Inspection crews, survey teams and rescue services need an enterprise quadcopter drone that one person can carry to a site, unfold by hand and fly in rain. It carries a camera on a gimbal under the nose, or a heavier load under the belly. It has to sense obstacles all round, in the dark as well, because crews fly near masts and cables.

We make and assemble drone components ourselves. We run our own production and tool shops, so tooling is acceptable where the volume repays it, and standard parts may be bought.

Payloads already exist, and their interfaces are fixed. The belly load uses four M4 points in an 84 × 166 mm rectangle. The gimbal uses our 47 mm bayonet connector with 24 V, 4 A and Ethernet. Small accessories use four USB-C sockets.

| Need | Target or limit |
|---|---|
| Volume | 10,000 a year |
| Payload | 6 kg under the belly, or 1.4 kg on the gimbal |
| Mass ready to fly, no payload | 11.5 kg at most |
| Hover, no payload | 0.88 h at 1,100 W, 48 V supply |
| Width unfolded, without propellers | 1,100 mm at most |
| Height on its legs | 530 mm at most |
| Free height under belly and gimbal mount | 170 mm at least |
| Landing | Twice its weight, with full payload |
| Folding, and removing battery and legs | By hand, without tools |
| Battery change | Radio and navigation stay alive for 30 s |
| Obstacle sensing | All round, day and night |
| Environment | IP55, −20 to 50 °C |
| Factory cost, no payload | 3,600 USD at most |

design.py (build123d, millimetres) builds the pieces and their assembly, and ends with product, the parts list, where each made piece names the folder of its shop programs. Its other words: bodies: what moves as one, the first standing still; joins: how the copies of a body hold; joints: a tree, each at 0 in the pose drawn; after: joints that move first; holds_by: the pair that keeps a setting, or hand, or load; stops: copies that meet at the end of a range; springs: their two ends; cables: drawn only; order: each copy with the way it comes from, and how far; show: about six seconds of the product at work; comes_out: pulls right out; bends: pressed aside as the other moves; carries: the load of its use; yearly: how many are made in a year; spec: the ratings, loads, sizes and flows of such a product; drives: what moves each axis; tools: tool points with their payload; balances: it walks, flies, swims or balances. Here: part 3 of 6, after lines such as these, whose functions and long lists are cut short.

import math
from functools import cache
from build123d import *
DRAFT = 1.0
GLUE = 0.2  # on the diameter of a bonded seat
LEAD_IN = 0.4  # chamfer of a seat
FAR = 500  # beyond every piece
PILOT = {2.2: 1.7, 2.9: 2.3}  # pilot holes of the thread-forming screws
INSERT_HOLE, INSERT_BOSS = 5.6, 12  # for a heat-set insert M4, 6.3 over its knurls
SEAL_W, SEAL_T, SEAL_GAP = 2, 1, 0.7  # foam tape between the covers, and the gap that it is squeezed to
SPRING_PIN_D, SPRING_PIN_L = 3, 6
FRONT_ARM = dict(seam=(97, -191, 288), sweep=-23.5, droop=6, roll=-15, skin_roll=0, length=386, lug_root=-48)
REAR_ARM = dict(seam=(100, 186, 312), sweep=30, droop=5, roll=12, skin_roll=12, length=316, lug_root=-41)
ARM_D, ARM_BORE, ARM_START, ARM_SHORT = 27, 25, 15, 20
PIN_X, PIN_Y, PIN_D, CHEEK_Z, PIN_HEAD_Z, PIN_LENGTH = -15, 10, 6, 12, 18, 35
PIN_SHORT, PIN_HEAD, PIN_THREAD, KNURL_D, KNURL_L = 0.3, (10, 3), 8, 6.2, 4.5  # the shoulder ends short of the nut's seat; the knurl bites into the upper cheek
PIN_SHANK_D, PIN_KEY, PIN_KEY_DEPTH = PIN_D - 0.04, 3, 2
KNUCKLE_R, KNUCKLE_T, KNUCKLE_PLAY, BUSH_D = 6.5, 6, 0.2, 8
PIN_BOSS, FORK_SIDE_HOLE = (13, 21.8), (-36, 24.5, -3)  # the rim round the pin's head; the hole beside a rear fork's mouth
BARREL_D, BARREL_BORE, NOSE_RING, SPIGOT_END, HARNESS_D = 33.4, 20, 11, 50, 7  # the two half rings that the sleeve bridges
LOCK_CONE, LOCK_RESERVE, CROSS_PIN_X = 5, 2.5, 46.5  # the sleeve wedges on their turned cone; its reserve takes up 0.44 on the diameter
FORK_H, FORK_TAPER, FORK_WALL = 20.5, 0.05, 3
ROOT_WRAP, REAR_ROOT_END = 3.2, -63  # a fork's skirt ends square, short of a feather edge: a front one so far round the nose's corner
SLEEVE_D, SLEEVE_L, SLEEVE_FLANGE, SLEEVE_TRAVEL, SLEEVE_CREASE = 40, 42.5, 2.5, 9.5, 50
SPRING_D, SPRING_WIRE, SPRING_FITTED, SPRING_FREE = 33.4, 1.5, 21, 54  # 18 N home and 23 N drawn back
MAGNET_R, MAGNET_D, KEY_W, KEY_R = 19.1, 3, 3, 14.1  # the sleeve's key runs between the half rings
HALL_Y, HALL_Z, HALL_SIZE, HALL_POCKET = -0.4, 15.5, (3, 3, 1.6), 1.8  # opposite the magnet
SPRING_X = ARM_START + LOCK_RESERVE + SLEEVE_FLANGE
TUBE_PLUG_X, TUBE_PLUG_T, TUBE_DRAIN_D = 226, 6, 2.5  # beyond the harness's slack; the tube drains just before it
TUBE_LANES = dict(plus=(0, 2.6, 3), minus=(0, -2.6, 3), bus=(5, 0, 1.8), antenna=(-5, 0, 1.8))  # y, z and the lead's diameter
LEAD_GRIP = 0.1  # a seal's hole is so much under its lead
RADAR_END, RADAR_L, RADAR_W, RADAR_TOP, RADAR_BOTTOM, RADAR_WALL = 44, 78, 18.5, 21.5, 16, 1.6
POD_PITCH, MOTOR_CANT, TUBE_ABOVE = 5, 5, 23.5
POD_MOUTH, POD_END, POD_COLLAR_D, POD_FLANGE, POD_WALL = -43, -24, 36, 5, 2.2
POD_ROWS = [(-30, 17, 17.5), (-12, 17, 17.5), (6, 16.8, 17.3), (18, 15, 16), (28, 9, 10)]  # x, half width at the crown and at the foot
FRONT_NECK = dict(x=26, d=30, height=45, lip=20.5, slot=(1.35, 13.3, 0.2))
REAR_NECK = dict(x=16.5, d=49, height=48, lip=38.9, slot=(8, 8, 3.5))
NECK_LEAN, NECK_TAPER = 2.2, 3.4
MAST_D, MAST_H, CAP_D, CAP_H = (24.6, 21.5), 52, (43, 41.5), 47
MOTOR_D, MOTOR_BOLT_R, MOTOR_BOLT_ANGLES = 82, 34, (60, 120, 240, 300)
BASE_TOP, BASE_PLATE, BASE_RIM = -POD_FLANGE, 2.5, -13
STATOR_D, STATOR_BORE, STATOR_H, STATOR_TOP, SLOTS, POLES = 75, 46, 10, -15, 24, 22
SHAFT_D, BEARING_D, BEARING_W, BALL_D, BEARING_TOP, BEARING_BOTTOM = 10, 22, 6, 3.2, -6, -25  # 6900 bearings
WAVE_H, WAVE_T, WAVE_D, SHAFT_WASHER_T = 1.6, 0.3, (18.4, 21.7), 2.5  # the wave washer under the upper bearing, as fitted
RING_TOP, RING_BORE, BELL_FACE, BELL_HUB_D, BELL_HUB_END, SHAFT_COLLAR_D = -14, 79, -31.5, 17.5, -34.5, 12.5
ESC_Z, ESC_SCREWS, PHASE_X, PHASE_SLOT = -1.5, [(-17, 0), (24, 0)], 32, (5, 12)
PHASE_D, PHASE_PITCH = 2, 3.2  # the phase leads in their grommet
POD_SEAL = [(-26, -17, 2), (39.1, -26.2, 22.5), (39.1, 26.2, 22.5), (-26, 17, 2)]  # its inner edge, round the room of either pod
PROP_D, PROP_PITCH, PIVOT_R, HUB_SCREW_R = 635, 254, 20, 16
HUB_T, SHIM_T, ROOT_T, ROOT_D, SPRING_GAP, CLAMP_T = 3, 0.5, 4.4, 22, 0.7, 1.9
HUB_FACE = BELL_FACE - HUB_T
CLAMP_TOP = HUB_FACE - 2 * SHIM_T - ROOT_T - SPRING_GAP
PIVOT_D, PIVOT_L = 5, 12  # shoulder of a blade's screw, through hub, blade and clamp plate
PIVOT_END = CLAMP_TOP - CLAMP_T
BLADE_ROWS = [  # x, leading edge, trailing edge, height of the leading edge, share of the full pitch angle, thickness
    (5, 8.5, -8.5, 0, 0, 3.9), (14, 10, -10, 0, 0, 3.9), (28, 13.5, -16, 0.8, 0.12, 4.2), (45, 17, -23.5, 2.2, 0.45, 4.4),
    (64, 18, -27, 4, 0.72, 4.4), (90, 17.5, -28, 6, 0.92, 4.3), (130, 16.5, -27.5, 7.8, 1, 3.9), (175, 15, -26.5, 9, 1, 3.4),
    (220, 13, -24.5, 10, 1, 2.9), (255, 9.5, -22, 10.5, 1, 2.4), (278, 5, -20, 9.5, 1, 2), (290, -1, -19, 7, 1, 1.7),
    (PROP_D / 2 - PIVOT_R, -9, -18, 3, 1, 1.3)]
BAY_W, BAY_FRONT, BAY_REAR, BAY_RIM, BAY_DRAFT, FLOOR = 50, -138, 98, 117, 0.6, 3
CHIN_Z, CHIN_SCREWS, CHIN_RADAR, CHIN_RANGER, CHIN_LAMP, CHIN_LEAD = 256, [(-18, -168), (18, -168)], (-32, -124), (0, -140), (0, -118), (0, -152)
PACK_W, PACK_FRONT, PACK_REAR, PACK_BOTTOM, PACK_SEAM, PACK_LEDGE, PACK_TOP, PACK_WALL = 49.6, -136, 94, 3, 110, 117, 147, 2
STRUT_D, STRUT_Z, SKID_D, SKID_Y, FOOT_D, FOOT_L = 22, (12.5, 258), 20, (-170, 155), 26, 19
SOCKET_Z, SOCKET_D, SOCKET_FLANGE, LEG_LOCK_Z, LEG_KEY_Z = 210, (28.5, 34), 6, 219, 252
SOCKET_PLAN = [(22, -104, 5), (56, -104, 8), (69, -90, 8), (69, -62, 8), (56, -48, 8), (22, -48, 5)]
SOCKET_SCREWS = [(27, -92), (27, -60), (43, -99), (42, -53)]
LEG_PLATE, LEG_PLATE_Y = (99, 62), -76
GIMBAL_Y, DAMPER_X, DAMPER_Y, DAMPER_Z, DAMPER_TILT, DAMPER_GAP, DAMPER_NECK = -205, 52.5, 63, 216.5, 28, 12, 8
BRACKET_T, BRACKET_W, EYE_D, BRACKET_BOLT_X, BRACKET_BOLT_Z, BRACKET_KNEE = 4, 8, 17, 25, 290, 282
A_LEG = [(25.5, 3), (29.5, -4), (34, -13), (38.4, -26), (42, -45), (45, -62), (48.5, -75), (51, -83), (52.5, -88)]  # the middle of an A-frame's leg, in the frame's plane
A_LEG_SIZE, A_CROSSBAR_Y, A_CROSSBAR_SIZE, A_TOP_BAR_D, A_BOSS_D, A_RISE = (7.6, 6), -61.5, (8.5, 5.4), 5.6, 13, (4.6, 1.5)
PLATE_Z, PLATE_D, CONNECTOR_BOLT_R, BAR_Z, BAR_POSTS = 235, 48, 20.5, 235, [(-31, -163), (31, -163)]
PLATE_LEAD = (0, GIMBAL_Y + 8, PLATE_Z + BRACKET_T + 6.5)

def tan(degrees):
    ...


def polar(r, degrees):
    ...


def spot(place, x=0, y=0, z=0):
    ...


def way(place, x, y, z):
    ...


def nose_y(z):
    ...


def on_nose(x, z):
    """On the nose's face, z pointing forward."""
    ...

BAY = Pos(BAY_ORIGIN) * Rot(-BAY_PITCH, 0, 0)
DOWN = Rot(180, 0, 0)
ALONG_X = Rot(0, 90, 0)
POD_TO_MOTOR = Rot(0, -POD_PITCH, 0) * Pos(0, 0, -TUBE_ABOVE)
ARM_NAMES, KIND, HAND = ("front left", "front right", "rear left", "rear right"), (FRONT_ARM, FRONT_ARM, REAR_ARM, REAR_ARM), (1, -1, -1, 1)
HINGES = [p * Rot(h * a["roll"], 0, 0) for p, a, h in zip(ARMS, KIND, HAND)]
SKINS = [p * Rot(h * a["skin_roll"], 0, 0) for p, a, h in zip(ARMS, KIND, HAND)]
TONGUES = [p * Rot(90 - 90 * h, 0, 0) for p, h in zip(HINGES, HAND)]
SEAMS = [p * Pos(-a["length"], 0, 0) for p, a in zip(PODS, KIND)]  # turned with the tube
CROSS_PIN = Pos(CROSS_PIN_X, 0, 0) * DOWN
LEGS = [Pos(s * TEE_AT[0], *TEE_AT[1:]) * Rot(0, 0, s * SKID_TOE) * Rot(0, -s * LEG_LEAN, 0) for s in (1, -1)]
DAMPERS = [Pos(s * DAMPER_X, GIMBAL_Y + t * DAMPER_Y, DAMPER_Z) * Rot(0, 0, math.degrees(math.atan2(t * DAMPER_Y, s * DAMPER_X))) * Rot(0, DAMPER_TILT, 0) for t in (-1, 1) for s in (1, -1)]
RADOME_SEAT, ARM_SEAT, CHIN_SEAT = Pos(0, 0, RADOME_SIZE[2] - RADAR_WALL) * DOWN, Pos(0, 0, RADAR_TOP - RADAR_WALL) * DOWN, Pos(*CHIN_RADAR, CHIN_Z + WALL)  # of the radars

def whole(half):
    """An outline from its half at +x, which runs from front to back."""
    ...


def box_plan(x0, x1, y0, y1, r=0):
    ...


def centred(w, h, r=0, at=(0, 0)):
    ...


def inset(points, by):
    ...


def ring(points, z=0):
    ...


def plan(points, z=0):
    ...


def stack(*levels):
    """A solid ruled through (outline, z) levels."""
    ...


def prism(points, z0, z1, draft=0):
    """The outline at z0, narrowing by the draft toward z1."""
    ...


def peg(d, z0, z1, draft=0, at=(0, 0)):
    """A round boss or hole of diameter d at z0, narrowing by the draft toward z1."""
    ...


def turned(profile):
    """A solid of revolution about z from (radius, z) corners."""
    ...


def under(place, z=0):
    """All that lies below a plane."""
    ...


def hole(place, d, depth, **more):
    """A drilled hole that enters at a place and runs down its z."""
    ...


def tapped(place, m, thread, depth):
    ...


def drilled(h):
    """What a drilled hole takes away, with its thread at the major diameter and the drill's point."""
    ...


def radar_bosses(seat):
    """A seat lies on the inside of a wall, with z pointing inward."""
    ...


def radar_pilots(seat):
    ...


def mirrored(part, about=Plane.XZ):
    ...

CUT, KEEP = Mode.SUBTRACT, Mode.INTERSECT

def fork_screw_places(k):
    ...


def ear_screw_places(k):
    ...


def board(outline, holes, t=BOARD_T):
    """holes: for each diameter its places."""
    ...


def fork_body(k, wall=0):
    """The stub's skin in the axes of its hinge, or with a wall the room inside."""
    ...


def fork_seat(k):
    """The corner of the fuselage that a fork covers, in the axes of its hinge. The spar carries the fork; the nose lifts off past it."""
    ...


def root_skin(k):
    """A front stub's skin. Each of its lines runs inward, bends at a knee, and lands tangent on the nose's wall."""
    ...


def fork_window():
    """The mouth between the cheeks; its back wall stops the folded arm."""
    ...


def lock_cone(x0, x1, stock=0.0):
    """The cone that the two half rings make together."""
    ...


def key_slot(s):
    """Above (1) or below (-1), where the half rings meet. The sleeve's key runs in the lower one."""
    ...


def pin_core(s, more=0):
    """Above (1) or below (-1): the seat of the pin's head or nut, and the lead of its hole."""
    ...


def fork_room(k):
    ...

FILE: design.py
@cache
def fork_casting(k, stock=0.0):
    """With stock on the half ring."""
    with BuildPart() as fork:
        add(root_skin(k) if KIND[k] is FRONT_ARM else fork_body(k))
        add(lock_cone(-1, NOSE_RING - 0.1, stock) & prism([(-2, -30), (NOSE_RING, -30), (NOSE_RING, -0.1), (-2, 0.1)], -30, 30))
        add([Plane.YZ * peg(BARREL_BORE + 5, NOSE_RING, 0, 1.5), key_slot(-1)], mode=CUT)
        add(peg(PIN_BOSS[0], PIN_BOSS[1], CHEEK_Z + 2, -8, (PIN_X, PIN_Y)))
        add(fork_room(k), mode=CUT)
        add([fork_window(), pin_core(1), pin_core(-1)], mode=CUT)
        add(Plane.YZ * prism(centred(HALL_SIZE[0] + 0.3, HALL_SIZE[1] + 0.3, 0, (HALL_Y, HALL_Z)), HALL_POCKET - FORK_WALL, -FORK_WALL - 1, -0.6), mode=CUT)
        add(Plane.YZ * prism(centred(HALL_SIZE[0] + 2.4, HALL_SIZE[1] + 0.4, 0, (HALL_Y - 1, HALL_Z)), -FORK_WALL, KIND[k]["lug_root"] - 4, -0.6), mode=CUT)  # the way to the sensor's pocket
        add(fork_seat(k), mode=CUT)
        if KIND[k] is REAR_ARM:
            add(under(ALONG_X, REAR_ROOT_END), mode=CUT)
    return fork.part


def fork_holes(k):
    pin = [hole(Pos(PIN_X, PIN_Y, PIN_HEAD_Z), PIN_D - 0.2, PIN_LENGTH + 2, ream=PIN_D, countersink=PIN_D + 0.8)]  # through both cheeks
    side = [hole(HINGES[k].inverse() * SKINS[k] * Pos(FORK_SIDE_HOLE) * Rot(-90, 0, 0), 3, FORK_WALL + 2)] if KIND[k] is REAR_ARM else []
    sunk = 1.2 * (KIND[k] is FRONT_ARM)  # under the fillet
    return pin + side + [hole(HINGES[k].inverse() * p * Pos(0, 0, sunk), 3.4, FORK_WALL + 1 + sunk, countersink=6.8 + 2 * sunk) for p in fork_screw_places(k) + ear_screw_places(k)]


@cache
def fork(k):
    with BuildPart() as part:
        add(fork_casting(k))
        add([drilled(h) for h in fork_holes(k)], mode=CUT)
    return part.part


def make_front_left_fork():
    return fork(0)


def make_front_right_fork():
    return mirrored(fork(0))


def make_rear_left_fork():
    return mirrored(fork(3))


def make_rear_right_fork():
    return fork(3)


def tongue_notch():
    """The room of the fork's half ring."""
    return prism([(-30, -30), (NOSE_RING + 0.1, -30), (NOSE_RING + 0.1, -0.1), (-30, 0.6)], -30, 30)


SPIGOT_D, BUSH_Z, CONE_START = ARM_BORE - GLUE, CHEEK_Z - KNUCKLE_PLAY, 0.6
TONGUE_HOLES = [hole(Pos(PIN_X, PIN_Y, BUSH_Z), BUSH_D - 0.2, 2 * CHEEK_Z + 2, ream=BUSH_D, countersink=BUSH_D + 0.8),
                hole(Pos(PIN_X, PIN_Y, -BUSH_Z) * DOWN, BUSH_D - 0.2, 1, countersink=BUSH_D + 0.8),
                *(hole(t.inverse() * s * CROSS_PIN * Pos(0, 0, SPIGOT_D / 2), SPRING_PIN_D, 3) for t, s in zip(TONGUES, SEAMS))]  # one for each arm sets its motor's cant


@cache
def tongue_casting(stock=0.0):
    """With stock on the spigot and on the cone."""
    top, face = BUSH_Z, CONE_START
    lug = [(PIN_X - KNUCKLE_R, PIN_Y - KNUCKLE_R + 0.15, KNUCKLE_R - 0.3), (face, PIN_Y - KNUCKLE_R - 0.2), (face, PIN_Y + KNUCKLE_R + 0.15), (PIN_X - KNUCKLE_R, PIN_Y + KNUCKLE_R - 0.1, KNUCKLE_R - 0.3)]
    with BuildPart() as tongue:
        add(lock_cone(face, ARM_START, stock))
        if stock:
            add(Plane.YZ * peg(SPIGOT_D + 2 * stock, SPIGOT_END, ARM_START, -0.55))
        else:
            add([Plane.YZ * peg(SPIGOT_D, ARM_START, SPIGOT_END - LEAD_IN), Plane.YZ * peg(SPIGOT_D, SPIGOT_END - LEAD_IN, SPIGOT_END, 45)])
        add(Plane.YZ * peg(BARREL_BORE + 0.6, SPIGOT_END, face, 1.2), mode=CUT)
        add(tongue_notch(), mode=CUT)
        add([Plane.YZ * prism(centred(40, 20, 0, (0, s * (top + 10.1))), -1, 3) for s in (1, -1)], mode=CUT)  # swings past the cheeks
        add([key_slot(1), key_slot(-1)], mode=CUT)  # it is turned over for the other hand
        knuckle = prism(lug, -20, 20) & Plane.XZ * prism([(-30, 0.2 - top), (face - 0.8, -0.1 - top), (face - 0.8, top + 0.1), (-30, top - 0.2)], -30, 30)
        add(knuckle)
        add(prism(box_plan(face - 1, face, PIN_Y - KNUCKLE_R - 0.2, PIN_Y + KNUCKLE_R + 0.14), -top - 0.1, top + 0.1) & lock_cone(-1, ARM_START, stock))
        add(Plane.YZ * prism(box_plan(-5, PIN_Y + KNUCKLE_R - 2.2, KNUCKLE_T - top + 0.05, top - KNUCKLE_T - 0.05), face, -30, -0.6), mode=CUT)
        add(Plane.YZ * peg(BARREL_BORE - 1.4, face, -0.2), mode=CUT)
    return tongue.part


def make_tongue():
    with BuildPart() as tongue:
        add(tongue_casting())
        add([drilled(h) for h in TONGUE_HOLES], mode=CUT)
    return tongue.part


def pin_outline(stock=0.0, blank=5):
    """From the seat of its nut: with stock on the shoulder, and the diameter under the thread."""
    (head, high), r, tip = PIN_HEAD, PIN_SHANK_D / 2 + stock, blank / 2
    top, knurl = PIN_LENGTH + high, PIN_LENGTH - KNURL_L
    return [(0, -PIN_THREAD), (tip - 0.4, -PIN_THREAD), (tip, 0.7 - PIN_THREAD), (tip, PIN_SHORT), (r - 0.2, PIN_SHORT), (r, PIN_SHORT + 0.4), (r, knurl - 0.4), (KNURL_D / 2, knurl),
            (KNURL_D / 2, PIN_LENGTH - 0.2), (KNURL_D / 2 + 0.2, PIN_LENGTH), (head / 2, PIN_LENGTH), (head / 2, top - 0.4), (head / 2 - 0.4, top), (0, top)]


def make_hinge_pin():
    """Its straight knurl holds it still in the fork, so that the friction bushes turn on it."""
    top = PIN_LENGTH + PIN_HEAD[1]
    return headed(pin_outline(), PIN_KEY, top, PIN_KEY_DEPTH)


def make_tube_plug():
    """Keeps the rain that enters at the hinge from the pod, and grips the harness. Along z; x is the arm's -z."""
    r = ARM_BORE / 2 + 0.25
    with BuildPart() as plug:
        add(turned([(0, 0), (r - 1, 0), (r, 1.5), (r, TUBE_PLUG_T), (0, TUBE_PLUG_T)]))
        add([peg(d - LEAD_GRIP, 0, TUBE_PLUG_T, 0, (-z, y)) for y, z, d in TUBE_LANES.values()], mode=CUT)
    return plug.part


def make_hinge_grommet():
    """Along z from the seam: lines the tongue, and guides the harness."""
    mouth, r = ARM_START - 2, BARREL_BORE / 2 + 0.55
    with BuildPart() as liner:
        add(turned([(r - 2.2, mouth), (r - (SPIGOT_END - mouth) * tan(1.2), mouth), (r, SPIGOT_END), (r + 1.2, SPIGOT_END), (r + 1.1, SPIGOT_END + 2), (HARNESS_D / 2, SPIGOT_END + 2), (HARNESS_D / 2 + 0.1, SPIGOT_END - 4), (r - 3, SPIGOT_END - 12)]))
    return liner.part


def sleeve_cores():
    """The magnet's seat, and the pockets that core the thumb pad out."""
    pockets = [Rot(0, 0, a) * prism(centred(2.2, w, 0.9, (0.3 - MAGNET_R, 0)), 0, ARM_START + 2, 0.6) for a, w in ((0, 2.2), (19, 6), (-19, 6))]
    return [peg(MAGNET_D + 0.1, 0, LOCK_RESERVE + MAGNET_D, 0, (-MAGNET_R, 0)), *pockets]


def make_lock_sleeve():
    """Along z, from the seam. Its cone touches both half rings, and nothing else stops it."""
    r, chamber, mouth, flange = SLEEVE_D / 2, SPRING_D / 2 + 0.4, LOCK_RESERVE, ARM_START + LOCK_RESERVE
    bore = lambda z, more=0: (BARREL_D / 2 - z * tan(LOCK_CONE) + more, z)
    with BuildPart() as sleeve:
        add(turned([bore(mouth, 0.6), (r + 0.2, mouth), (r - 0.2, SLEEVE_L - 6, 20), (chamber + 1.3, SLEEVE_L), (chamber + 0.25, SLEEVE_L), (chamber, SPRING_X),
                    (ARM_D / 2 + 0.3, SPRING_X), (ARM_D / 2 + 0.3, flange), bore(flange), bore(mouth + 0.6)]))
        for s in (1, -1):  # a shallow crease on each side of the thumb pad
            add(Rot(0, 0, 180 + s * SLEEVE_CREASE) * peg(4, SLEEVE_L, mouth + 4, 0.6, (r + 1.1, 0)), mode=CUT)
        pad = stack((box_plan(-r - 2, -r / 2, -12, 12), mouth), (box_plan(-r - 1.6, -r / 2, -11.6, 11.6), SLEEVE_L - 10), (box_plan(-r + 0.6, -r / 2, -9, 9), SLEEVE_L - 6))
        add((pad & peg(SLEEVE_D + 3.6, 0, SLEEVE_L, 0.8)) - peg(SLEEVE_D - 3, 0, SLEEVE_L))  # thumb pad
        add([Rot(0, 0, 180 + s * 76) * prism(centred(3.6, 3, 1, (r + 0.2, 0)), mouth, mouth + 3.5, 3) for s in (1, -1)])  # pointers
        add(prism(box_plan(KEY_R, chamber, -KEY_W / 2, KEY_W / 2), flange + 0.5, mouth + 0.6, 0.6))  # key
        add(sleeve_cores(), mode=CUT)
    return sleeve.part


COLLAR_HOLES = [hole(ALONG_X.inverse() * CROSS_PIN * Pos(0, 0, SPRING_D / 2), SPRING_PIN_D, 4.5)]


def collar_moulding():
    bore, seat, stop = (ARM_D + GLUE) / 2, SPRING_X + SPRING_FITTED, SPRING_X + SLEEVE_TRAVEL
    return turned([(bore - 0.05, stop), (bore + 1.1, stop), (bore + 1.3, seat), (SPRING_D / 2 + 0.2, seat), (SPRING_D / 2 + 0.1, seat + 3.5), (bore + 1.5, SPIGOT_END), (bore + 0.15, SPIGOT_END)])


def make_spring_collar():
    """Seats the lock spring, and ends the sleeve's travel. One pin passes through it, the tube and the tongue."""
    with BuildPart() as collar:
        add(collar_moulding())
        add([drilled(h) for h in COLLAR_HOLES], mode=CUT)
    return collar.part


def make_lock_spring():
    with BuildPart() as spring:
        with BuildSketch():
            Circle(SPRING_D / 2)
            Circle(SPRING_D / 2 - SPRING_WIRE, mode=CUT)
        extrude(amount=SPRING_FITTED)
    return spring.part


def pod_hood(wall=0):
    foot = -TUBE_ABOVE - POD_FLANGE - 8 - wall
    sections = [Plane.YZ * ring([(-b - 0.8 + wall, foot), (b + 0.8 - wall, foot), (a - 0.4 - wall, a - wall, a - wall - 0.6), (-a + 0.4 + wall, a - wall, a - wall - 0.6)], x - wall * (x > 20)) for x, a, b in POD_ROWS]
    return Solid.make_loft(sections) & Plane.XZ * prism([(POD_END - 1.2 + wall, foot), (60, foot), (60, 30), (POD_END + 0.4 + wall, 30)], -40, 40)


def pod_neck(neck, wall=0):
    low = -POD_FLANGE - 4 - wall
    cone = POD_TO_MOTOR * Pos(neck["x"], 0, 0) * Rot(0, NECK_LEAN, 0) * peg(neck["d"] - 2 * wall - 2 * low * tan(NECK_TAPER), low, neck["height"] + 3, NECK_TAPER)
    return cone & under(POD_TO_MOTOR, neck["height"] - wall)


def neck_top(neck):
    """Where the mast or cap stands, in the axes of the motor."""
    return Pos(neck["x"] + neck["height"] * tan(NECK_LEAN), 0, neck["height"])


def pod_room(neck):
    return pod_hood(POD_WALL).fuse(pod_neck(neck, POD_WALL)).clean()


POD_SCREWS = [Pos(POD_MOUTH + 7, 0, 0) * Rot(s * 50, 0, 0) * Pos(0, 0, POD_COLLAR_D / 2 - 0.1) for s in (1, -1)]
POD_HOLES = [hole(p, PILOT[2.2], 5.5) for p in POD_SCREWS]
LAMP_Z, LAMP_SIZE = 23, (26, 9)
LAMP = POD_TO_MOTOR * Pos(FRONT_NECK["x"] + FRONT_NECK["d"] / 2 - 2.1, 0, LAMP_Z) * Rot(0, 90 + NECK_LEAN - NECK_TAPER, 0)


def tube_seat():
    return Plane.YZ * peg(ARM_D + GLUE + 0.25, POD_MOUTH - 1, POD_END + POD_WALL + 1, 0.5)


def lamp_seat():
    return LAMP * prism(centred(LAMP_SIZE[0] + 1, 18), 0, 50, -12)


def lamp_window():
    return Pos(LAMP.position) * (Plane.YZ * prism(centred(LAMP_SIZE[1] - 4, LAMP_SIZE[0] - 6, 2), 6, -4))


@cache
def pod_moulding(front):
    """Along the tube; the motor hangs under its flange."""
    neck, level = FRONT_NECK if front else REAR_NECK, POD_TO_MOTOR.position
    with BuildPart() as pod:
        add([pod_hood(), pod_neck(neck)])
        fillet(new_edges(pod_hood(), pod_neck(neck), combined=pod.part).filter_by(lambda e: e.bounding_box().max.Z > -TUBE_ABOVE), 6)
        add(Plane.YZ * peg(POD_COLLAR_D, POD_END + 1.5, POD_MOUTH, 0.8))
        add([p * turned([(0, -1.6), (6.8, -1.6), (3.6, 0.7), (3.3, 0.7), (2.3, 0), (0, 0)]) for p in POD_SCREWS])  # rims round the screws
        add(peg(MOTOR_D, level.Z - 10, level.Z + 5, 1, (level.X + 0.2, 0)) & under(POD_TO_MOTOR))
        add(under(POD_TO_MOTOR, -POD_FLANGE), mode=CUT)
        add([pod_room(neck), tube_seat()], mode=CUT)
        keep_off = prism(box_plan(-60, 50, -20.5, 20.5), -40, 0).fuse(peg(neck["d"] + 3, -40, 0, 0, (level.X + neck["x"], 0)))
        for s in (1, -1):
            for a0, a1, floor in ((33, 71, 2.5), (75, 105, 1.5), (109, 147, 2.5)):
                fan = Pos(level.X, 0, 0) * prism([(0, 0), polar(60, a0 if s > 0 else -a1), polar(60, a1 if s > 0 else -a0)], -40, -15) & peg(MOTOR_D - 5, -40, -15, 0, (level.X, 0))
                add((fan - keep_off) & under(POD_TO_MOTOR, 0.5) - under(POD_TO_MOTOR, floor - POD_FLANGE), mode=CUT)
        add([peg(3.6, -40, -20, 0, tuple(spot(POD_TO_MOTOR, *polar(MOTOR_BOLT_R, a), -3.7))[:2]) for a in MOTOR_BOLT_ANGLES], mode=CUT)
        lip = neck["lip"] / 2
        add(POD_TO_MOTOR * neck_top(neck) * turned([(lip - 1.7, -0.5), (lip, -0.5), (lip - 0.4, 3), (lip - 1.3, 3)]))  # locates the mast or cap
        top = spot(POD_TO_MOTOR * neck_top(neck), 0, 0, -POD_WALL / 2)
        add(prism(centred(*neck["slot"], (top.X, 0)), top.Z - 4, top.Z + 4), mode=CUT)  # for the antenna strip or the antenna's lead
        if front:
            add(lamp_seat(), mode=CUT)
            add(lamp_window(), mode=CUT)
    return pod.part

def pod(front):
    with BuildPart() as part:
        add(pod_moulding(front))
        add([drilled(h) for h in POD_HOLES], mode=CUT)
    return part.part


def make_front_pod():
    return pod(True)


def make_rear_pod():
    return pod(False)


def cap(diameters, height, wall, edge):
    with BuildPart() as part:
        Cone(diameters[0] / 2, diameters[1] / 2, height, align=(Align.CENTER, Align.CENTER, Align.MIN))
        fillet(part.edges().sort_by(Axis.Z)[-1], edge)
        Cone(diameters[0] / 2 - wall, diameters[1] / 2 - wall, height - wall, align=(Align.CENTER, Align.CENTER, Align.MIN), mode=CUT)
    return part.part


def make_antenna_mast():
    return cap(MAST_D, MAST_H, 2, 2.5)


def make_antenna_cap():
    return cap(CAP_D, CAP_H, 2, 2)


def make_arm_lamp_lens():
    with BuildPart() as lens:
        add(prism(centred(*LAMP_SIZE, 3.5), 0, 4, 12))
        fillet(lens.edges().group_by(Axis.Z)[-1], 2)
        add(prism(centred(LAMP_SIZE[0] - 4, LAMP_SIZE[1] - 4, 1.8), 0, 2.2, 12), mode=CUT)
    return lens.part


STRIP_SIZE, STRIP_RISE = (76, 13, 1), 7
STRIP_LAMP_X = FRONT_NECK["height"] + STRIP_RISE - LAMP_Z
STRIP_PLUGS = dict(lamp=(34, 0), antenna=(14, 0))


def make_antenna_strip():
    return board(centred(*STRIP_SIZE[:2], 1), {}, STRIP_SIZE[2])


def radar_body(top, wall=0):
    """Half of the housing on a front arm."""
    end, h, r, lean = RADAR_L / 2, *((RADAR_TOP, 3, 1) if top else (RADAR_BOTTOM, 12.5, 3.5))
    rows = [(-end, 15.8, 15.8, 14.5, 1), (12 - end, RADAR_W, h, r, lean), (end - 10, RADAR_W, h, r, lean), (end, 15.8, 15.8, 14.5, 1)]
    sections = [Plane.YZ * ring([(wall - w, 0), (w - wall, 0), (w - a - wall, z - wall, c - wall), (wall + a - w, z - wall, c - wall)], x) for x, w, z, c, a in rows]
    return Solid.make_loft(sections, ruled=True) & prism(centred(RADAR_L - 0.2 - 2 * wall, 60), 0, 30, DRAFT)


def radar_saddle():
    return Plane.YZ * peg(ARM_D + 0.1, -RADAR_L, RADAR_L)


def make_radar_cover():
    with BuildPart() as cover:
        add(radar_body(True))
        add([radar_body(True, RADAR_WALL), radar_saddle()], mode=CUT)
        add(radar_bosses(ARM_SEAT))
        add(radar_pilots(ARM_SEAT), mode=CUT)
        with BuildSketch(Plane.XY.offset(RADAR_TOP)):  # grooves
            with Locations((1, 0)), GridLocations(5.6, 2 * RADAR_W - 8, 8, 2):
                Rectangle(3.6, 2)
        extrude(amount=-0.6, mode=CUT)
    return cover.part


def make_radar_base():
    with BuildPart() as base:
        add(radar_body(False))
        add([radar_body(False, RADAR_WALL), radar_saddle()], mode=CUT)
    return base.part


# ---------------------------------------------------------------- motors and propellers

BASE_HOLES = [*(tapped(Pos(*polar(MOTOR_BOLT_R, a), BASE_TOP), 3, 7.5, 8.5) for a in MOTOR_BOLT_ANGLES), *(tapped(Pos(x, y, ESC_Z), 2, 4.1, 4.9) for x, y in ESC_SCREWS)]  # the last two are blind
SEAT_END, TUBE_D, LIP_D = STATOR_TOP - STATOR_H, 26.5, 19.4
STATOR_SEAT_D, RING_SEAT_D = STATOR_BORE - 0.06, RING_BORE - 0.06  # bonded
BEARING_SEAT_D, SLIDING_SEAT_D = BEARING_D - 0.01, BEARING_D + 0.01  # M7 for the lower bearing, which takes the thrust; H7 for the upper one, which floats
RING_GAP = (BEARING_TOP - BEARING_W, BEARING_BOTTOM + BEARING_W)  # between the bearings; a spacer as long lies between their inner rings
SHOULDER_Z = (RING_GAP[0] - WAVE_H, RING_GAP[1])


def pod_seal_outline(play=0.0):
    with BuildSketch() as outline:
        add(plan(inset(POD_SEAL, -SEAL_W - play)))
        add(plan(inset(POD_SEAL, play)), mode=CUT)
    return outline.sketch


def make_pod_seal():
    """Lies in the groove of the motor's base, under the pod's flange."""
    with BuildPart() as seal:
        extrude(pod_seal_outline(), SEAL_T, dir=(0, 0, 1))
    return seal.part


def make_motor_grommet():
    """From the top of the base's plate; it fills the slot and grips each phase lead."""
    oblong = lambda more: centred(PHASE_SLOT[0] + more, PHASE_SLOT[1] + more, (PHASE_SLOT[0] + more) / 2 - 0.1)
    with BuildPart() as grommet:
        add([prism(oblong(2), 0, 1), prism(oblong(0.3), 0, -BASE_PLATE), prism(oblong(1), -BASE_PLATE, -BASE_PLATE - 1.5, 25)])
        add([peg(PHASE_D - LEAD_GRIP, 1, -BASE_PLATE - 1.5, 0, (0, i * PHASE_PITCH)) for i in (-1, 0, 1)], mode=CUT)
    return grommet.part


def base_casting(stock=0.0):
    """With stock in the bearing bores and on the stator's seat."""
    r, web, seat, bore, slide = MOTOR_D / 2, BASE_TOP - BASE_PLATE, STATOR_SEAT_D / 2, BEARING_SEAT_D / 2, SLIDING_SEAT_D / 2
    lean = 0.25 * bool(stock)
    mouth = [(bore - stock, BEARING_BOTTOM)] if stock else [(bore, BEARING_BOTTOM + LEAD_IN), (bore + LEAD_IN, BEARING_BOTTOM)]
    upper = [(bore - stock, BASE_TOP)] if stock else [(slide + LEAD_IN, BASE_TOP), (slide, BASE_TOP - LEAD_IN)]
    high, low, neck = SHOULDER_Z[0] + stock, SHOULDER_Z[1] - stock, bore - stock - lean
    tip = [(seat + stock, SEAT_END)] if stock else [(seat - LEAD_IN, SEAT_END), (seat, SEAT_END + LEAD_IN)]
    with BuildPart() as base:
        add(turned([*upper, (neck if stock else slide, high), (LIP_D / 2 + 0.15, high), (LIP_D / 2, low), (neck, low), *mouth, (TUBE_D / 2, BEARING_BOTTOM), (TUBE_D / 2 + 0.5, web, 1),
                    (seat - 2.6, web, 1), (seat - 2.1, SEAT_END), *tip, (seat + stock + lean, STATOR_TOP - stock), (seat + 1.4, STATOR_TOP - stock), (seat + 1.6, web, 1),
                    (r - 2.2, web, 0.8), (r - 2, BASE_RIM), (r - 0.2, BASE_RIM), (r, BASE_TOP)]))
        add([peg(6.6, web + 1, BASE_TOP - 5.5, 2, polar(MOTOR_BOLT_R, a)) for a in MOTOR_BOLT_ANGLES])
        add([peg(5, BASE_TOP, ESC_Z, 2, at) for at in ESC_SCREWS])
        extrude(pod_seal_outline(0.3).moved(Pos(0, 0, BASE_TOP)), SEAL_GAP, dir=(0, 0, -1), mode=CUT)  # groove
        add(prism(centred(*PHASE_SLOT, 2.4, (PHASE_X, 0)), BASE_TOP, web), mode=CUT)  # for the phase leads
    return base.part


def make_motor_base():
    with BuildPart() as base:
        add(base_casting())
        add([drilled(h) for h in BASE_HOLES], mode=CUT)
    return base.part


BELL_HOLES = [tapped(Pos(0, s * HUB_SCREW_R, BELL_FACE) * DOWN, 4, 8, 9) for s in (1, -1)]
RING_BOTTOM, BELL_SPIGOT_TOP, BELL_HUB_TOP = BELL_FACE + 2, BELL_FACE + 4.5, BEARING_BOTTOM - 1


def bell_casting(stock=0.0):
    """With stock in the shaft's bore and on the magnet ring's seat."""
    r, web, spigot, hub, bore = MOTOR_D / 2, BELL_FACE + 2.5, RING_SEAT_D / 2, BELL_HUB_D / 2, SHAFT_D / 2 - stock
    mouth = [(bore, BELL_HUB_TOP)] if stock else [(bore + LEAD_IN, BELL_HUB_TOP), (bore, BELL_HUB_TOP - LEAD_IN)]
    tip = [(spigot + stock - 0.1, BELL_SPIGOT_TOP)] if stock else [(spigot, BELL_SPIGOT_TOP - LEAD_IN), (spigot - LEAD_IN, BELL_SPIGOT_TOP)]
    with BuildPart() as bell:
        add(turned([(bore - stock / 2, BELL_HUB_END), (hub - 0.1, BELL_HUB_END), (hub, BELL_FACE), (r - 0.5, BELL_FACE), (r, BELL_FACE + 0.5), (r, RING_BOTTOM + stock), (spigot + stock, RING_BOTTOM + stock), *tip,
                    (spigot - 1.8, BELL_SPIGOT_TOP), (spigot - 2, web), (hub, web), (hub - 0.2, BELL_HUB_TOP), *mouth]))
        for a in range(0, 360, 60):
            add(Rot(0, 0, a) * prism([(13.5, -4.5, 2), (32, -15, 3), (35.5, 0, 20), (32, 15, 3), (13.5, 4.5, 2)], BELL_FACE - 1, web + 1, -2), mode=CUT)
        add([peg(8.6, BELL_FACE, BELL_HUB_TOP, 2, (0, s * HUB_SCREW_R)) for s in (1, -1)])
    return bell.part


def make_motor_bell():
    with BuildPart() as bell:
        add(bell_casting())
        add([drilled(h) for h in BELL_HOLES], mode=CUT)
    return bell.part


JOURNAL_D, SHAFT_SEAT_D, SHAFT_THREAD, SHAFT_DRILL = SHAFT_D + 0.006, SHAFT_D + 0.03, 8.5, 11  # k5 in the bearings, pressed in the bell
SHAFT_END = BEARING_TOP - 0.2  # short of the upper ring, so that the washer clamps rings and spacer
SHAFT_OUTLINE = [(JOURNAL_D / 2 - LEAD_IN, SHAFT_END), (JOURNAL_D / 2, SHAFT_END - LEAD_IN), (JOURNAL_D / 2, BEARING_BOTTOM), (SHAFT_COLLAR_D / 2, BEARING_BOTTOM), (SHAFT_COLLAR_D / 2, BELL_HUB_TOP),
                 (SHAFT_SEAT_D / 2, BELL_HUB_TOP), (SHAFT_SEAT_D / 2, BELL_HUB_END + 0.5), (SHAFT_SEAT_D / 2 - 0.5, BELL_HUB_END)]


def make_motor_shaft():
    with BuildPart() as shaft:
        revolve(Plane.XZ * plan([(0, SHAFT_END), *SHAFT_OUTLINE, (0, BELL_HUB_END)]), Axis.Z)
        add(drilled(tapped(Pos(0, 0, SHAFT_END), 4, SHAFT_THREAD, SHAFT_DRILL)), mode=CUT)
    return shaft.part


HUB_HOLES = [hole(Pos(s * PIVOT_R, 0, PIVOT_END + PIVOT_L), PIVOT_D - 0.2, 6, ream=PIVOT_D, countersink=PIVOT_D + 0.6) for s in (1, -1)]


def hub_outline():
    return [(PIVOT_R + 12.5, 0, 8), (0, HUB_SCREW_R + 7.5, 6), (-PIVOT_R - 12.5, 0, 8), (0, -HUB_SCREW_R - 7.5, 6)]


def hub_casting():
    with BuildPart() as hub:
        add(prism(hub_outline(), BELL_FACE, HUB_FACE, 2))
        add([peg(10, BELL_FACE, PIVOT_END + PIVOT_L, 2, (s * PIVOT_R, 0)) for s in (1, -1)])
        add([peg(9, HUB_FACE, CLAMP_TOP, 2, (0, s * HUB_SCREW_R)) for s in (1, -1)])  # posts that stop the folding blades
        add([peg(4.6, CLAMP_TOP, BELL_FACE, 1.5, (0, s * HUB_SCREW_R)) for s in (1, -1)] + [peg(BELL_HUB_D + 0.1, BELL_FACE, HUB_FACE, -1.5)], mode=CUT)
    return hub.part


def make_propeller_hub():
    with BuildPart() as hub:
        add(hub_casting())
        add([drilled(h) for h in HUB_HOLES], mode=CUT)
    return hub.part


CLAMP_HOLES = [*((PIVOT_D + 0.05, (s * PIVOT_R, 0)) for s in (1, -1)), *((4.3, (0, s * HUB_SCREW_R)) for s in (1, -1)), (12, (0, 0))]


def make_clamp_plate():
    with BuildPart() as plate:
        extrude(plan(hub_outline()), CLAMP_T)
        for d, at in CLAMP_HOLES:
            with Locations(at):
                Hole(d / 2)
    return plate.part


def blade_chord(row, shares):
    """Points (y, middle height, half thickness) at shares of the chord, from the leading edge."""
    x, lead, trail, high, pitch, thick = row
    chord, slope, foil = lead - trail, pitch * PROP_PITCH / (2 * math.pi * (x + PIVOT_R)), min(1, 1.3 * pitch)
    points = []
    for s in shares:
        wing, oval = 2.6 * math.sqrt(s) * (1 - s), (1 - abs(2 * s - 1) ** 3) ** 0.5
        points.append((lead - s * chord, high - s * chord * slope + 0.16 * foil * chord * s * (1 - s), (thick / 2 - 0.4 * s) * (foil * wing + (1 - foil) * oval) + 0.4 * s))
    return points


@cache
def blade_stations(count=30):
    """Rows on fair curves through the named ones, closer toward root and tip."""
    xs = [row[0] for row in BLADE_ROWS]
    curves = [Edge.make_spline([(row[0], row[i], 0) for row in BLADE_ROWS], parameters=xs) for i in range(1, 6)]
    shares = [i / count - 0.1 * math.sin(2 * math.pi * i / count) for i in range(count + 1)]
    return [(x, *(c.geom_adaptor().Value(x).Y() for c in curves)) for x in (xs[0] + s * (xs[-1] - xs[0]) for s in shares)]


@cache
def make_anticlockwise_blade():
    sections = []
    for row in blade_stations():
        chord = blade_chord(row, (0, 0.02, 0.08, 0.2, 0.4, 0.6, 0.8, 0.93, 1))
        skin = [Vector(row[0], y, z + t) for y, z, t in chord[:0:-1]] + [Vector(row[0], y, z - t) for y, z, t in chord]
        steps = [-1, -0.93, -0.8, -0.61, -0.42, -0.23, -0.115, -0.047, 0, 0.047, 0.115, 0.23, 0.42, 0.61, 0.8, 0.93, 1]
        sections.append(Wire([Edge.make_spline(skin, parameters=steps), Edge.make_line(skin[-1], skin[0])]))
    with BuildPart() as blade:
        add(Solid.make_loft(sections))
        add(Rot(0, 0, 180) * turned([(2.6, -ROOT_T / 2), (ROOT_D / 2 - 0.2, -ROOT_T / 2), (ROOT_D / 2, 0.1), (ROOT_D / 2 - 0.2, ROOT_T / 2), (2.6, ROOT_T / 2)]))
    return blade.part


def make_clockwise_blade():
    return mirrored(make_anticlockwise_blade())


# ---------------------------------------------------------------- legs

FLOOR_IN_LEG = LEGS[0].inverse() * BAY * Pos(0, 0, -FLOOR)
LOCK = Pos(0, 0, LEG_LOCK_Z) * Rot(90, 0, 0)
LEG_KEY = Pos(0, STRUT_D / 2 - 1.6, LEG_KEY_Z) * Rot(-90, 0, 0)  # a pin in the socket, on which the strut's notch sets the skid straight
SOCKET_HOLES = [hole(Pos(0, 0, SOCKET_Z) * DOWN, STRUT_D - 0.5, STRUT_Z[1] - SOCKET_Z + 0.1, ream=STRUT_D, countersink=STRUT_D + 1), *(tapped(FLOOR_IN_LEG * Pos(x, y), 4, 8, 9) for x, y in SOCKET_SCREWS),
                hole(LOCK * Pos(0, 0, 16), 4.2, 7), hole(LEG_KEY * Pos(0, 0, SPRING_PIN_L), SPRING_PIN_D, SPRING_PIN_L)]


def socket_flange(z):
    return [(*tuple(spot(FLOOR_IN_LEG, x, y, z))[:2], r) for x, y, r in SOCKET_PLAN]


def socket_core():
    return peg(STRUT_D - 3, STRUT_Z[1] + 2, 340, -1.5)


@cache
def socket_casting():
    """Along the strut; its flange lies under the floor of the bay."""
    top = 330
    with BuildPart() as socket:
        add(Solid.make_cone(SOCKET_D[0] / 2, SOCKET_D[1] / 2, top - SOCKET_Z, Plane.XY.offset(SOCKET_Z)))
        add(prism(inset(socket_flange(-SOCKET_FLANGE / 2), -0.5), 345, 265, 1.5) - under(FLOOR_IN_LEG, -SOCKET_FLANGE))
        add(under(FLOOR_IN_LEG), mode=KEEP)
        add([peg(STRUT_D - 1, SOCKET_Z - 1, STRUT_Z[1] + 2, 1.1), socket_core()], mode=CUT)
    return socket.part


@cache
def make_left_leg_socket():
    with BuildPart() as socket:
        add(socket_casting())
        add([drilled(h) for h in SOCKET_HOLES], mode=CUT)
    return socket.part


def make_right_leg_socket():
    return mirrored(make_left_leg_socket(), Plane.YZ)


LEG_PLATE_HOLES = [(s * x, y - LEG_PLATE_Y) for s in (1, -1) for x, y in SOCKET_SCREWS]
LEG_PLATE_SINKS = [hole(Pos(x, y, PACK_BOTTOM), 4.5, PACK_BOTTOM + 1, countersink=9) for x, y in LEG_PLATE_HOLES]


def make_leg_plate():
    """Carries the bending of both legs across the floor of the bay."""
    with BuildPart() as plate:
        extrude(plan(centred(*LEG_PLATE, 4)), PACK_BOTTOM)
        add([drilled(h) for h in LEG_PLATE_SINKS], mode=CUT)
    return plate.part


COLLAR_BOSS = 21  # how far the boss of the wing screw's insert stands out


def collar_pin():
    return LOCK * peg(INSERT_HOLE + 0.05, COLLAR_BOSS + 1, 12, 0.5)


def collar_seat():
    return peg(SOCKET_D[0] + GLUE, SOCKET_Z - 0.15, SOCKET_Z + 20, -1.3)


def make_leg_collar():
    r = 17.5
    with BuildPart() as collar:
        add(turned([(STRUT_D / 2 + 0.3, SOCKET_Z - 9), (STRUT_D / 2 + 1.3, SOCKET_Z - 10), (14, SOCKET_Z - 10), (r - 2.5, SOCKET_Z - 3), (r - 0.4, SOCKET_Z), (r, LEG_LOCK_Z), (r - 0.2, SOCKET_Z + 19), (STRUT_D / 2, SOCKET_Z + 19)]))
        add(LOCK * peg(INSERT_BOSS, 15, COLLAR_BOSS, 2))
        add(LOCK * stack((centred(4, 16, 1), 1 - r), (centred(3, 9, 1), -r - 9)))  # wing
        add([collar_seat(), collar_pin()], mode=CUT)
    return collar.part


TEE_L, TEE_H = 50, 39


def tee_cores():
    return [Plane.XZ * peg(SKID_D + 0.55, s * (TEE_L / 2 + 0.5), 0, 0.5) for s in (1, -1)]


def make_skid_tee():
    with BuildPart() as tee:
        add(Plane.XZ * peg(SKID_D + 5.4, -TEE_L / 2, TEE_L / 2) & prism(centred(40, TEE_L), 0, 20, 1.5).fuse(prism(centred(40, TEE_L), 0, -20, 1.5)))
        add(turned([(0, 3), (SKID_D / 2 + 1.5, 3), (STRUT_D / 2 + 2.7, STRUT_Z[0]), (STRUT_D / 2 + 2.3, TEE_H), (0, TEE_H)]))
        add([*tee_cores(), peg(STRUT_D + 0.55, TEE_H, STRUT_Z[0], 0.5), peg(STRUT_D - 4, STRUT_Z[0], 0, 1)], mode=CUT)
    return tee.part


def make_skid_cap():
    r, bore = FOOT_D / 2, SKID_D / 2 - 0.3
    with BuildPart() as foot:
        add(turned([(0, 3), (0, 0), (bore, 0), (bore, 3 - FOOT_L), (r - 1, 3 - FOOT_L), (r, 5 - FOOT_L), (r, -5), (r - 0.8, -4), (r, -3), (r, 3, 2.5)]))
    return foot.part


# ---------------------------------------------------------------- gimbal bracket

def eye_at(k, side):
    return DAMPERS[k] * Pos(0, 0, side * (DAMPER_GAP + BRACKET_T) / 2)


def eye_holes(ks, side, here=Location()):
    return [hole(here * eye_at(k, side) * Pos(0, 0, BRACKET_T / 2 + 2), DAMPER_NECK, BRACKET_T + 3) for k in ks]


def bar(a, b, width, z0, z1, draft):
    """A strut from a to b in plan."""
    a, b = Vector(a[0], a[1]), Vector(b[0], b[1])
    return Pos((a + b) / 2) * Rot(0, 0, math.degrees(math.atan2((b - a).Y, (b - a).X))) * prism(centred((b - a).length + width, width, width / 2 - 0.2), z0, z1, draft)


def a_frame_place():
    knee, foot = Vector(0, nose_y(BRACKET_KNEE), BRACKET_KNEE), spot(DAMPERS[0], -EYE_D / 2 - 4, 0, DAMPER_GAP / 2)
    return Pos(knee) * Rot(math.degrees(math.atan2(knee.Z - foot.Z, knee.Y - foot.Y)), 0, 0)


A_FRAME = a_frame_place()


A_EYE, A_BOSS = A_FRAME.inverse() * eye_at(0, 1), A_FRAME.inverse() * on_nose(BRACKET_BOLT_X, BRACKET_BOLT_Z) * Pos(0, 0, BRACKET_T / 2)
A_FRAME_HOLES = eye_holes((0, 1), 1, A_FRAME.inverse()) + [hole(A_FRAME.inverse() * on_nose(s * BRACKET_BOLT_X, BRACKET_BOLT_Z) * Pos(0, 0, BRACKET_T), 4.3, BRACKET_T + 1) for s in (1, -1)]


def height_of(place, x, y):
    """The height of a place's plane over a point."""
    at, normal = place.position, way(place, 0, 0, 1)
    return at.Z - ((x - at.X) * normal.X + (y - at.Y) * normal.Y) / normal.Z


def a_frame_middle(x, y):
    """The height of the frame's middle: it falls along the legs, and their ends roll into the planes of the eyes."""
    start, end = A_LEG[-4][1] - 5, A_LEG[-2][1]
    along, roll = A_RISE[0] + (A_RISE[1] - A_RISE[0]) * y / A_LEG[-3][1], min(max((y - start) / (end - start), 0), 1)
    return along * (1 - roll) + height_of(A_EYE, x, y) * roll


def lozenge(place, d):
    """An eye with a rounded rim, which leans the way that the die opens."""
    rise = BRACKET_T / 2 / way(place, 0, 0, 1).Z
    return Solid.make_loft([Pos(0, 0, share * rise) * place * Wire.make_circle(d / 2 - by) for share, by in ((-1, 1.2), (-0.6, 0.35), (0, 0), (0.6, 0.35), (1, 1.2))])


def a_frame_leg():
    """An oval rod, which thins into its eye."""
    def section(x, y, w, h):
        rim = [(x + w / 2 * c, h / 2 * s) for c, s in (polar(1, a) for a in range(0, 360, 30))]
        return Wire([Edge.make_spline([Vector(u, y, a_frame_middle(u, y) + v) for u, v in rim], periodic=True, parameters=list(range(13)))])

    return Solid.make_loft([section(x, y, A_LEG_SIZE[0], h) for (x, y), h in zip(A_LEG, [A_LEG_SIZE[1] - 1] + [A_LEG_SIZE[1]] * 5 + [5.4, 4, 3.4])])


def a_frame_casting():
    top_y, (cross_x, _) = -1.2, A_LEG[5]
    with BuildPart() as frame:
        add([a_frame_leg(), lozenge(A_EYE, EYE_D), lozenge(A_BOSS, A_BOSS_D)])
        with BuildSketch(Plane.YZ):
            with Locations((A_CROSSBAR_Y, a_frame_middle(0, A_CROSSBAR_Y))):
                Ellipse(*(size / 2 for size in A_CROSSBAR_SIZE))
        extrude(amount=cross_x)
        add(Plane.YZ * peg(A_TOP_BAR_D, 0, BRACKET_BOLT_X + 2, 0, (top_y, a_frame_middle(0, top_y))))
        add(A_BOSS * peg(8.2, BRACKET_T / 2 + 0.01, BRACKET_T + 2, -15), mode=CUT)  # for the bolt's head
        add(under(A_FRAME.inverse() * on_nose(0, BRACKET_KNEE)) & prism(centred(FAR, 40), -20, 20), mode=CUT)  # its seat on the nose
        add(prism(centred(2 * A_EYE.position.X + EYE_D - 1.4, 300), -5, 17, 1), mode=KEEP)  # flats for the gate
        mirror(about=Plane.YZ)
    return frame.part


def make_gimbal_frame():
    with BuildPart() as frame:
        add(a_frame_casting())
        add([drilled(h) for h in A_FRAME_HOLES], mode=CUT)
    return frame.part


def under_roof(ks, offset, level):
    """Below a flat top and the slopes on which the dampers' eyes lie."""
    roof = prism(centred(200, 240, 0, (0, GIMBAL_Y)), level - 70, level)
    for k in ks:
        roof &= under(DAMPERS[k], offset)
    return roof


BAR_HOLES = eye_holes((2, 3), 1) + [hole(Pos(x, y, CHIN_Z), 3.2, CHIN_Z - BAR_Z + 1) for x, y in BAR_POSTS]


def bar_casting():
    span = dict(z0=DAMPER_Z - 2, z1=BAR_Z + 5, draft=2)
    with BuildPart() as part:
        for k, post in zip((3, 2), BAR_POSTS):
            eye = tuple(eye_at(k, 1).position)[:2]
            add([bar(post, eye, BRACKET_W + 1, **span), peg(EYE_D, span["z0"], span["z1"], 2, eye)])
        add(bar(*BAR_POSTS, BRACKET_W + 0.4, **span))
        add(under_roof((2, 3), DAMPER_GAP / 2 + BRACKET_T, BAR_Z + BRACKET_T), mode=KEEP)
        add([peg(6.8, BAR_Z + 1, CHIN_Z, 1.5, at) for at in BAR_POSTS])
        add(under_roof((2, 3), DAMPER_GAP / 2, BAR_Z), mode=CUT)
    return part.part


def make_gimbal_bar():
    with BuildPart() as part:
        add(bar_casting())
        add([drilled(h) for h in BAR_HOLES], mode=CUT)
    return part.part


CONNECTOR_SCREWS = [polar(CONNECTOR_BOLT_R, a) for a in (0, 90, 180, 270)][::2]
PLATE_HOLES = eye_holes(range(4), -1) + [hole(Pos(x, GIMBAL_Y + y, PLATE_Z + BRACKET_T), 2.8, BRACKET_T + 1) for x, y in CONNECTOR_SCREWS]


def plate_well():
    return peg(31, PLATE_Z - 1, PLATE_Z + 8, 8, (0, GIMBAL_Y))


def plate_casting():
    span, centre = dict(z0=DAMPER_Z - 15, z1=PLATE_Z + 5, draft=1.5), (0, GIMBAL_Y)
    with BuildPart() as plate:
        add(peg(PLATE_D + 2, span["z0"], span["z1"], 1.5, centre))
        for k in range(4):
            eye = tuple(eye_at(k, -1).position)[:2]
            add([bar(tuple(Vector(centre) * 0.8 + Vector(eye) * 0.2), eye, BRACKET_W + 1.5, **span), peg(EYE_D, span["z0"], span["z1"], 1.5, eye)])
        add(under_roof(range(4), -DAMPER_GAP / 2, PLATE_Z + BRACKET_T), mode=KEEP)
        add(under_roof(range(4), -DAMPER_GAP / 2 - BRACKET_T, PLATE_Z), mode=CUT)
        add(turned([(0, 0), (17.6, 0), (16.6, 6.5, 3), (0, 6.5)]).moved(Pos(*centre, PLATE_Z + BRACKET_T)))
        add([plate_well(), peg(6, PLATE_Z, PLATE_Z + 12, 0, PLATE_LEAD[:2])], mode=CUT)
    return plate.part


def make_gimbal_plate():
    with BuildPart() as plate:
        add(plate_casting())
        add([drilled(h) for h in PLATE_HOLES], mode=CUT)
    return plate.part


def damper_core():
    return peg(3.6, -DAMPER_GAP / 2 - BRACKET_T - 3, DAMPER_GAP / 2 + 1, 1)


def make_damper():
    a, b, neck = DAMPER_GAP / 2, DAMPER_GAP / 2 + BRACKET_T, DAMPER_NECK / 2
    with BuildPart() as damper:
        add(turned([(0, -b - 2), (5.2, -b - 2), (6.2, -b), (neck, -b), (neck, -a), (6, -a), (8.6, 0, 8), (6, a), (neck, a), (neck, b), (6.2, b), (2, b + 2.5), (1.6, b + 10), (0, b + 10)]))
        add(damper_core(), mode=CUT)
    return damper.part


# ---------------------------------------------------------------- bought parts

def shank(d, length, top=0):
    return [(d / 2, top), (d / 2, 0.12 * d - length), (0.38 * d, -length), (0, -length)]


def headed(profile, key, top, depth):
    with BuildPart() as screw:
        add(turned(profile))
        with BuildSketch(Plane.XY.offset(top)):
            RegularPolygon(key / 2, 6, major_radius=False)
        extrude(amount=-depth, mode=CUT)
    return screw.part


def button_screw(d, length):
    head, high, key = {2.5: (4.7, 1.4, 1.5), 3: (5.7, 1.65, 2), 4: (7.6, 2.2, 2.5), 5: (9.5, 2.75, 3)}[d]
    return headed([(0, high), (0.22 * head, high), (0.4 * head, 0.62 * high), (head / 2, 0.15 * high), (head / 2, 0), *shank(d, length)], key, high, 0.6 * high)


def cap_screw(d, length):
    head, key = {2: (3.8, 1.5), 4: (7, 3)}[d]
    return headed([(0, d), (0.45 * head, d), (head / 2, 0.9 * d), (head / 2, 0), *shank(d, length)], key, d, 0.55 * d)


def countersunk_screw(d, length):
    return headed([(0, 0), (1.12 * d, 0), *shank(d, length, -0.62 * d)], d / 2 + 0.5, 0, 1.3)


def tapping_screw(d, length):
    head, high = 1.9 * d, 0.83 * d
    with BuildPart() as screw:
        add(turned([(0, high), (0.33 * head, high), (head / 2, 0.55 * high), (head / 2, 0), (d / 2, 0), (d / 2, 0.8 * d - length), (0.3, -length), (0, -length)]))
        with BuildSketch(Plane.XY.offset(high)):
            Rectangle(0.55 * head, 0.22 * d)
            Rectangle(0.22 * d, 0.55 * head)
        extrude(amount=-0.54 * high, mode=CUT)
    return screw.part


def shoulder_screw(d, length, m, thread, head, high):
    """From the end of its shoulder."""
    return headed([(0, length + high), (head / 2 - 0.4, length + high), (head / 2, length + high - 0.4), (head / 2, length), (d / 2 - 0.02, length), (d / 2 - 0.02, 0.2), (d / 2 - 0.2, 0), *shank(m, thread)], d / 2, length + high, 2)


def washer(bore, d, t):
    with BuildPart() as part:
        with BuildSketch():
            Circle(d / 2)
            Circle(bore / 2, mode=CUT)
        extrude(amount=t)
    return part.part


def make_disc_springs():
    """Two back to back, as fitted; free, they are 1.1 high."""
    r, bore, t, cone = 5, 2.6, 0.25, SPRING_GAP / 2 - 0.25
    with BuildPart() as springs:
        add(turned([(r - 0.3, 0), (r, 0), (r, t), (bore + 0.2, SPRING_GAP / 2), (r, SPRING_GAP - t), (r, SPRING_GAP), (r - 0.3, SPRING_GAP), (bore, SPRING_GAP - cone), (bore, cone)]))
    return springs.part


def make_gimbal_grommet():
    """For a 6 mm hole in a wall 2.5 thick below z = 0."""
    with BuildPart() as grommet:
        add(turned([(1.6, 0.8), (1.6, -3.3), (4, -3.3), (4, -2.5), (3, -2.5), (3, 0), (4, 0), (4, 0.8)]))
    return grommet.part


def ball_row(play=0.0):
    return Pos(0, 0, BEARING_W / 2) * Solid.make_torus((SHAFT_D + BEARING_D) / 4, BALL_D / 2 + play)

def make_bearing_outer_ring():
    with BuildPart() as outer:
        add(washer(14.3, BEARING_D, BEARING_W))
        chamfer(outer.edges().filter_by(GeomType.CIRCLE).group_by(SortBy.RADIUS)[-1], 0.3)
        add(ball_row(0.1), mode=CUT)
    return outer.part


def make_bearing_inner_ring():
    with BuildPart() as inner:
        add([washer(SHAFT_D, 13.8, BEARING_W), ball_row()])
    return inner.part


def make_wave_washer():
    """Three waves, as fitted."""
    rise = (WAVE_H - WAVE_T) / 2
    edges = [Edge.make_spline([Vector(*polar(d / 2, a), z + rise + rise * math.cos(math.radians(3 * a))) for a in range(0, 360, 10)], periodic=True)
             for d, z in ((WAVE_D[0], 0), (WAVE_D[1], 0), (WAVE_D[1], WAVE_T), (WAVE_D[0], WAVE_T))]
    with BuildPart() as wave:
        add(Solid(Shell([Face.make_surface_from_curves(a, b) for a, b in zip(edges, edges[1:] + edges[:1])])))
    return wave.part


def make_shaft_washer():
    with BuildPart() as end:
        add(washer(4.3, 12, SHAFT_WASHER_T))
        add(Pos(0, 0, SHAFT_WASHER_T) * countersunk_screw(4, 10), mode=CUT)
    return end.part


def block(w, h, t, r=1):
    with BuildPart() as part:
        extrude(plan(centred(w, h, r)), t)
    return part.part


def lock_nut(m):
    flats, hexagon, height = {4: (7, 3.2, 5), 5: (8, 4.7, 6.2)}[m]
    with BuildPart() as nut:
        with BuildSketch():
            RegularPolygon(flats / 2, 6, major_radius=False)
            Circle(m / 2, mode=CUT)
        extrude(amount=hexagon)
        add(turned([(m / 2, hexagon), (0.47 * flats, hexagon), (0.4 * flats, height), (m / 2, height)]))
    return nut.part


def make_spring_pin():
    r = SPRING_PIN_D / 2 + 0.02
    with BuildPart() as pin:
        add(turned([(r - 0.6, 0), (r - 0.2, 0), (r, 0.5), (r, SPRING_PIN_L - 0.5), (r - 0.2, SPRING_PIN_L), (r - 0.6, SPRING_PIN_L)]))
        add(prism(box_plan(0, 2 * r, -0.15, 0.15), 0, SPRING_PIN_L), mode=CUT)
    return pin.part


def make_hinge_bush():
    r, bore = BUSH_D / 2 + 0.02, PIN_D / 2 - 0.06
    with BuildPart() as bush:
        add(turned([(bore + 0.3, 0), (r - 0.2, 0), (r, 0.5), (r, 4.5), (r - 0.2, 5), (bore + 0.3, 5), (bore, 4.7), (bore, 0.3)]))
    return bush.part


def make_insert(m=4, seat=INSERT_HOLE):
    with BuildPart() as insert:
        add(turned([(m / 2, 0), (m / 2, -6), (seat / 2 - 0.05, -6), (seat / 2 - 0.05, 0)]))
        with BuildSketch(Plane.XY, Plane.XY.offset(-3)):  # knurls, without the crests that melt into the plastic
            Polygon(*(polar(seat / 2 + 0.15 - 0.3 * (i % 2), 11.25 * i) for i in range(32)), align=None)
            Circle(m / 2 + 0.1, mode=CUT)
        extrude(amount=-2)
    return insert.part


def make_wing_screw():
    with BuildPart() as screw:
        add(turned([(0, 5), (3, 5), (4, 0), *shank(4, 12)]))
        add(Plane.XZ * prism(whole([(3, 1.5), (10.5, 3, 2), (10.5, 12, 2), (2, 4.5)]), -0.9, 0.9))
    return screw.part


def arm_tube(arm):
    """Woven carbon, cut to length and drilled; along z from the seam."""
    with BuildPart() as tube:
        add(turned(box_plan(ARM_BORE / 2, ARM_D / 2, ARM_START, arm["length"] - ARM_SHORT)))
        to_pod = ALONG_X.inverse() * Pos(arm["length"], 0, 0)
        add([to_pod * p * peg(2.3, 0, -6) for p in POD_SCREWS], mode=CUT)  # the tips of the pod's screws pin it
        add(ALONG_X.inverse() * CROSS_PIN * peg(SPRING_PIN_D, 0, ARM_D), mode=CUT)
        add(ALONG_X.inverse() * peg(TUBE_DRAIN_D, 0, -ARM_D, 0, (TUBE_PLUG_X - TUBE_DRAIN_D / 2, 0)), mode=CUT)
        if arm is FRONT_ARM:
            add(to_pod * peg(5, 0, ARM_D, 0, (-RADAR_END - 14, 0)), mode=CUT)  # for the radar's lead
    return tube.part


def make_strut_tube():
    with BuildPart() as tube:
        add(turned(box_plan(STRUT_D / 2 - 1.2, STRUT_D / 2 - 0.05, *STRUT_Z)))
        add(LOCK * peg(4.1, 0, 20), mode=CUT)
        half, depth = SPRING_PIN_D / 2 + 0.1, STRUT_Z[1] - LEG_KEY_Z
        add(LEG_KEY * prism(whole([(half + 2, -depth - 0.1), (half, 2.5 - depth), (half, half + 0.5, half - 0.2)]), -2, 3), mode=CUT)  # notch
    return tube.part


def make_stator():
    r, bottom = STATOR_D / 2, STATOR_TOP - STATOR_H
    with BuildPart() as stator:
        with BuildSketch(Plane.XY.offset(bottom)):
            Circle(r)
            Circle(r - 1.4, mode=CUT)
            with PolarLocations(r, SLOTS):
                Rectangle(4, 1.8, mode=CUT)
            Circle(STATOR_BORE / 2 + 3.5)
            Circle(STATOR_BORE / 2, mode=CUT)
            with PolarLocations(r - 6.2, SLOTS, start_angle=180 / SLOTS):
                Rectangle(11, 3.4)
        extrude(amount=STATOR_H)
        with BuildSketch(Plane.XY.offset(bottom - 2.4)):  # coils
            with PolarLocations(r - 6.2, SLOTS, start_angle=180 / SLOTS):
                Rectangle(8, 6.6)
        extrude(amount=STATOR_H + 4.8)
    return stator.part


def make_magnet_ring():
    with BuildPart() as rotor:
        add(turned(box_plan(RING_BORE / 2, MOTOR_D / 2, RING_BOTTOM, RING_TOP)))
        with BuildSketch(Plane.XY.offset(STATOR_TOP)):
            with PolarLocations(STATOR_D / 2 + 1.3, POLES):
                Rectangle(1.8, 9)
        extrude(amount=-STATOR_H)
    return rotor.part
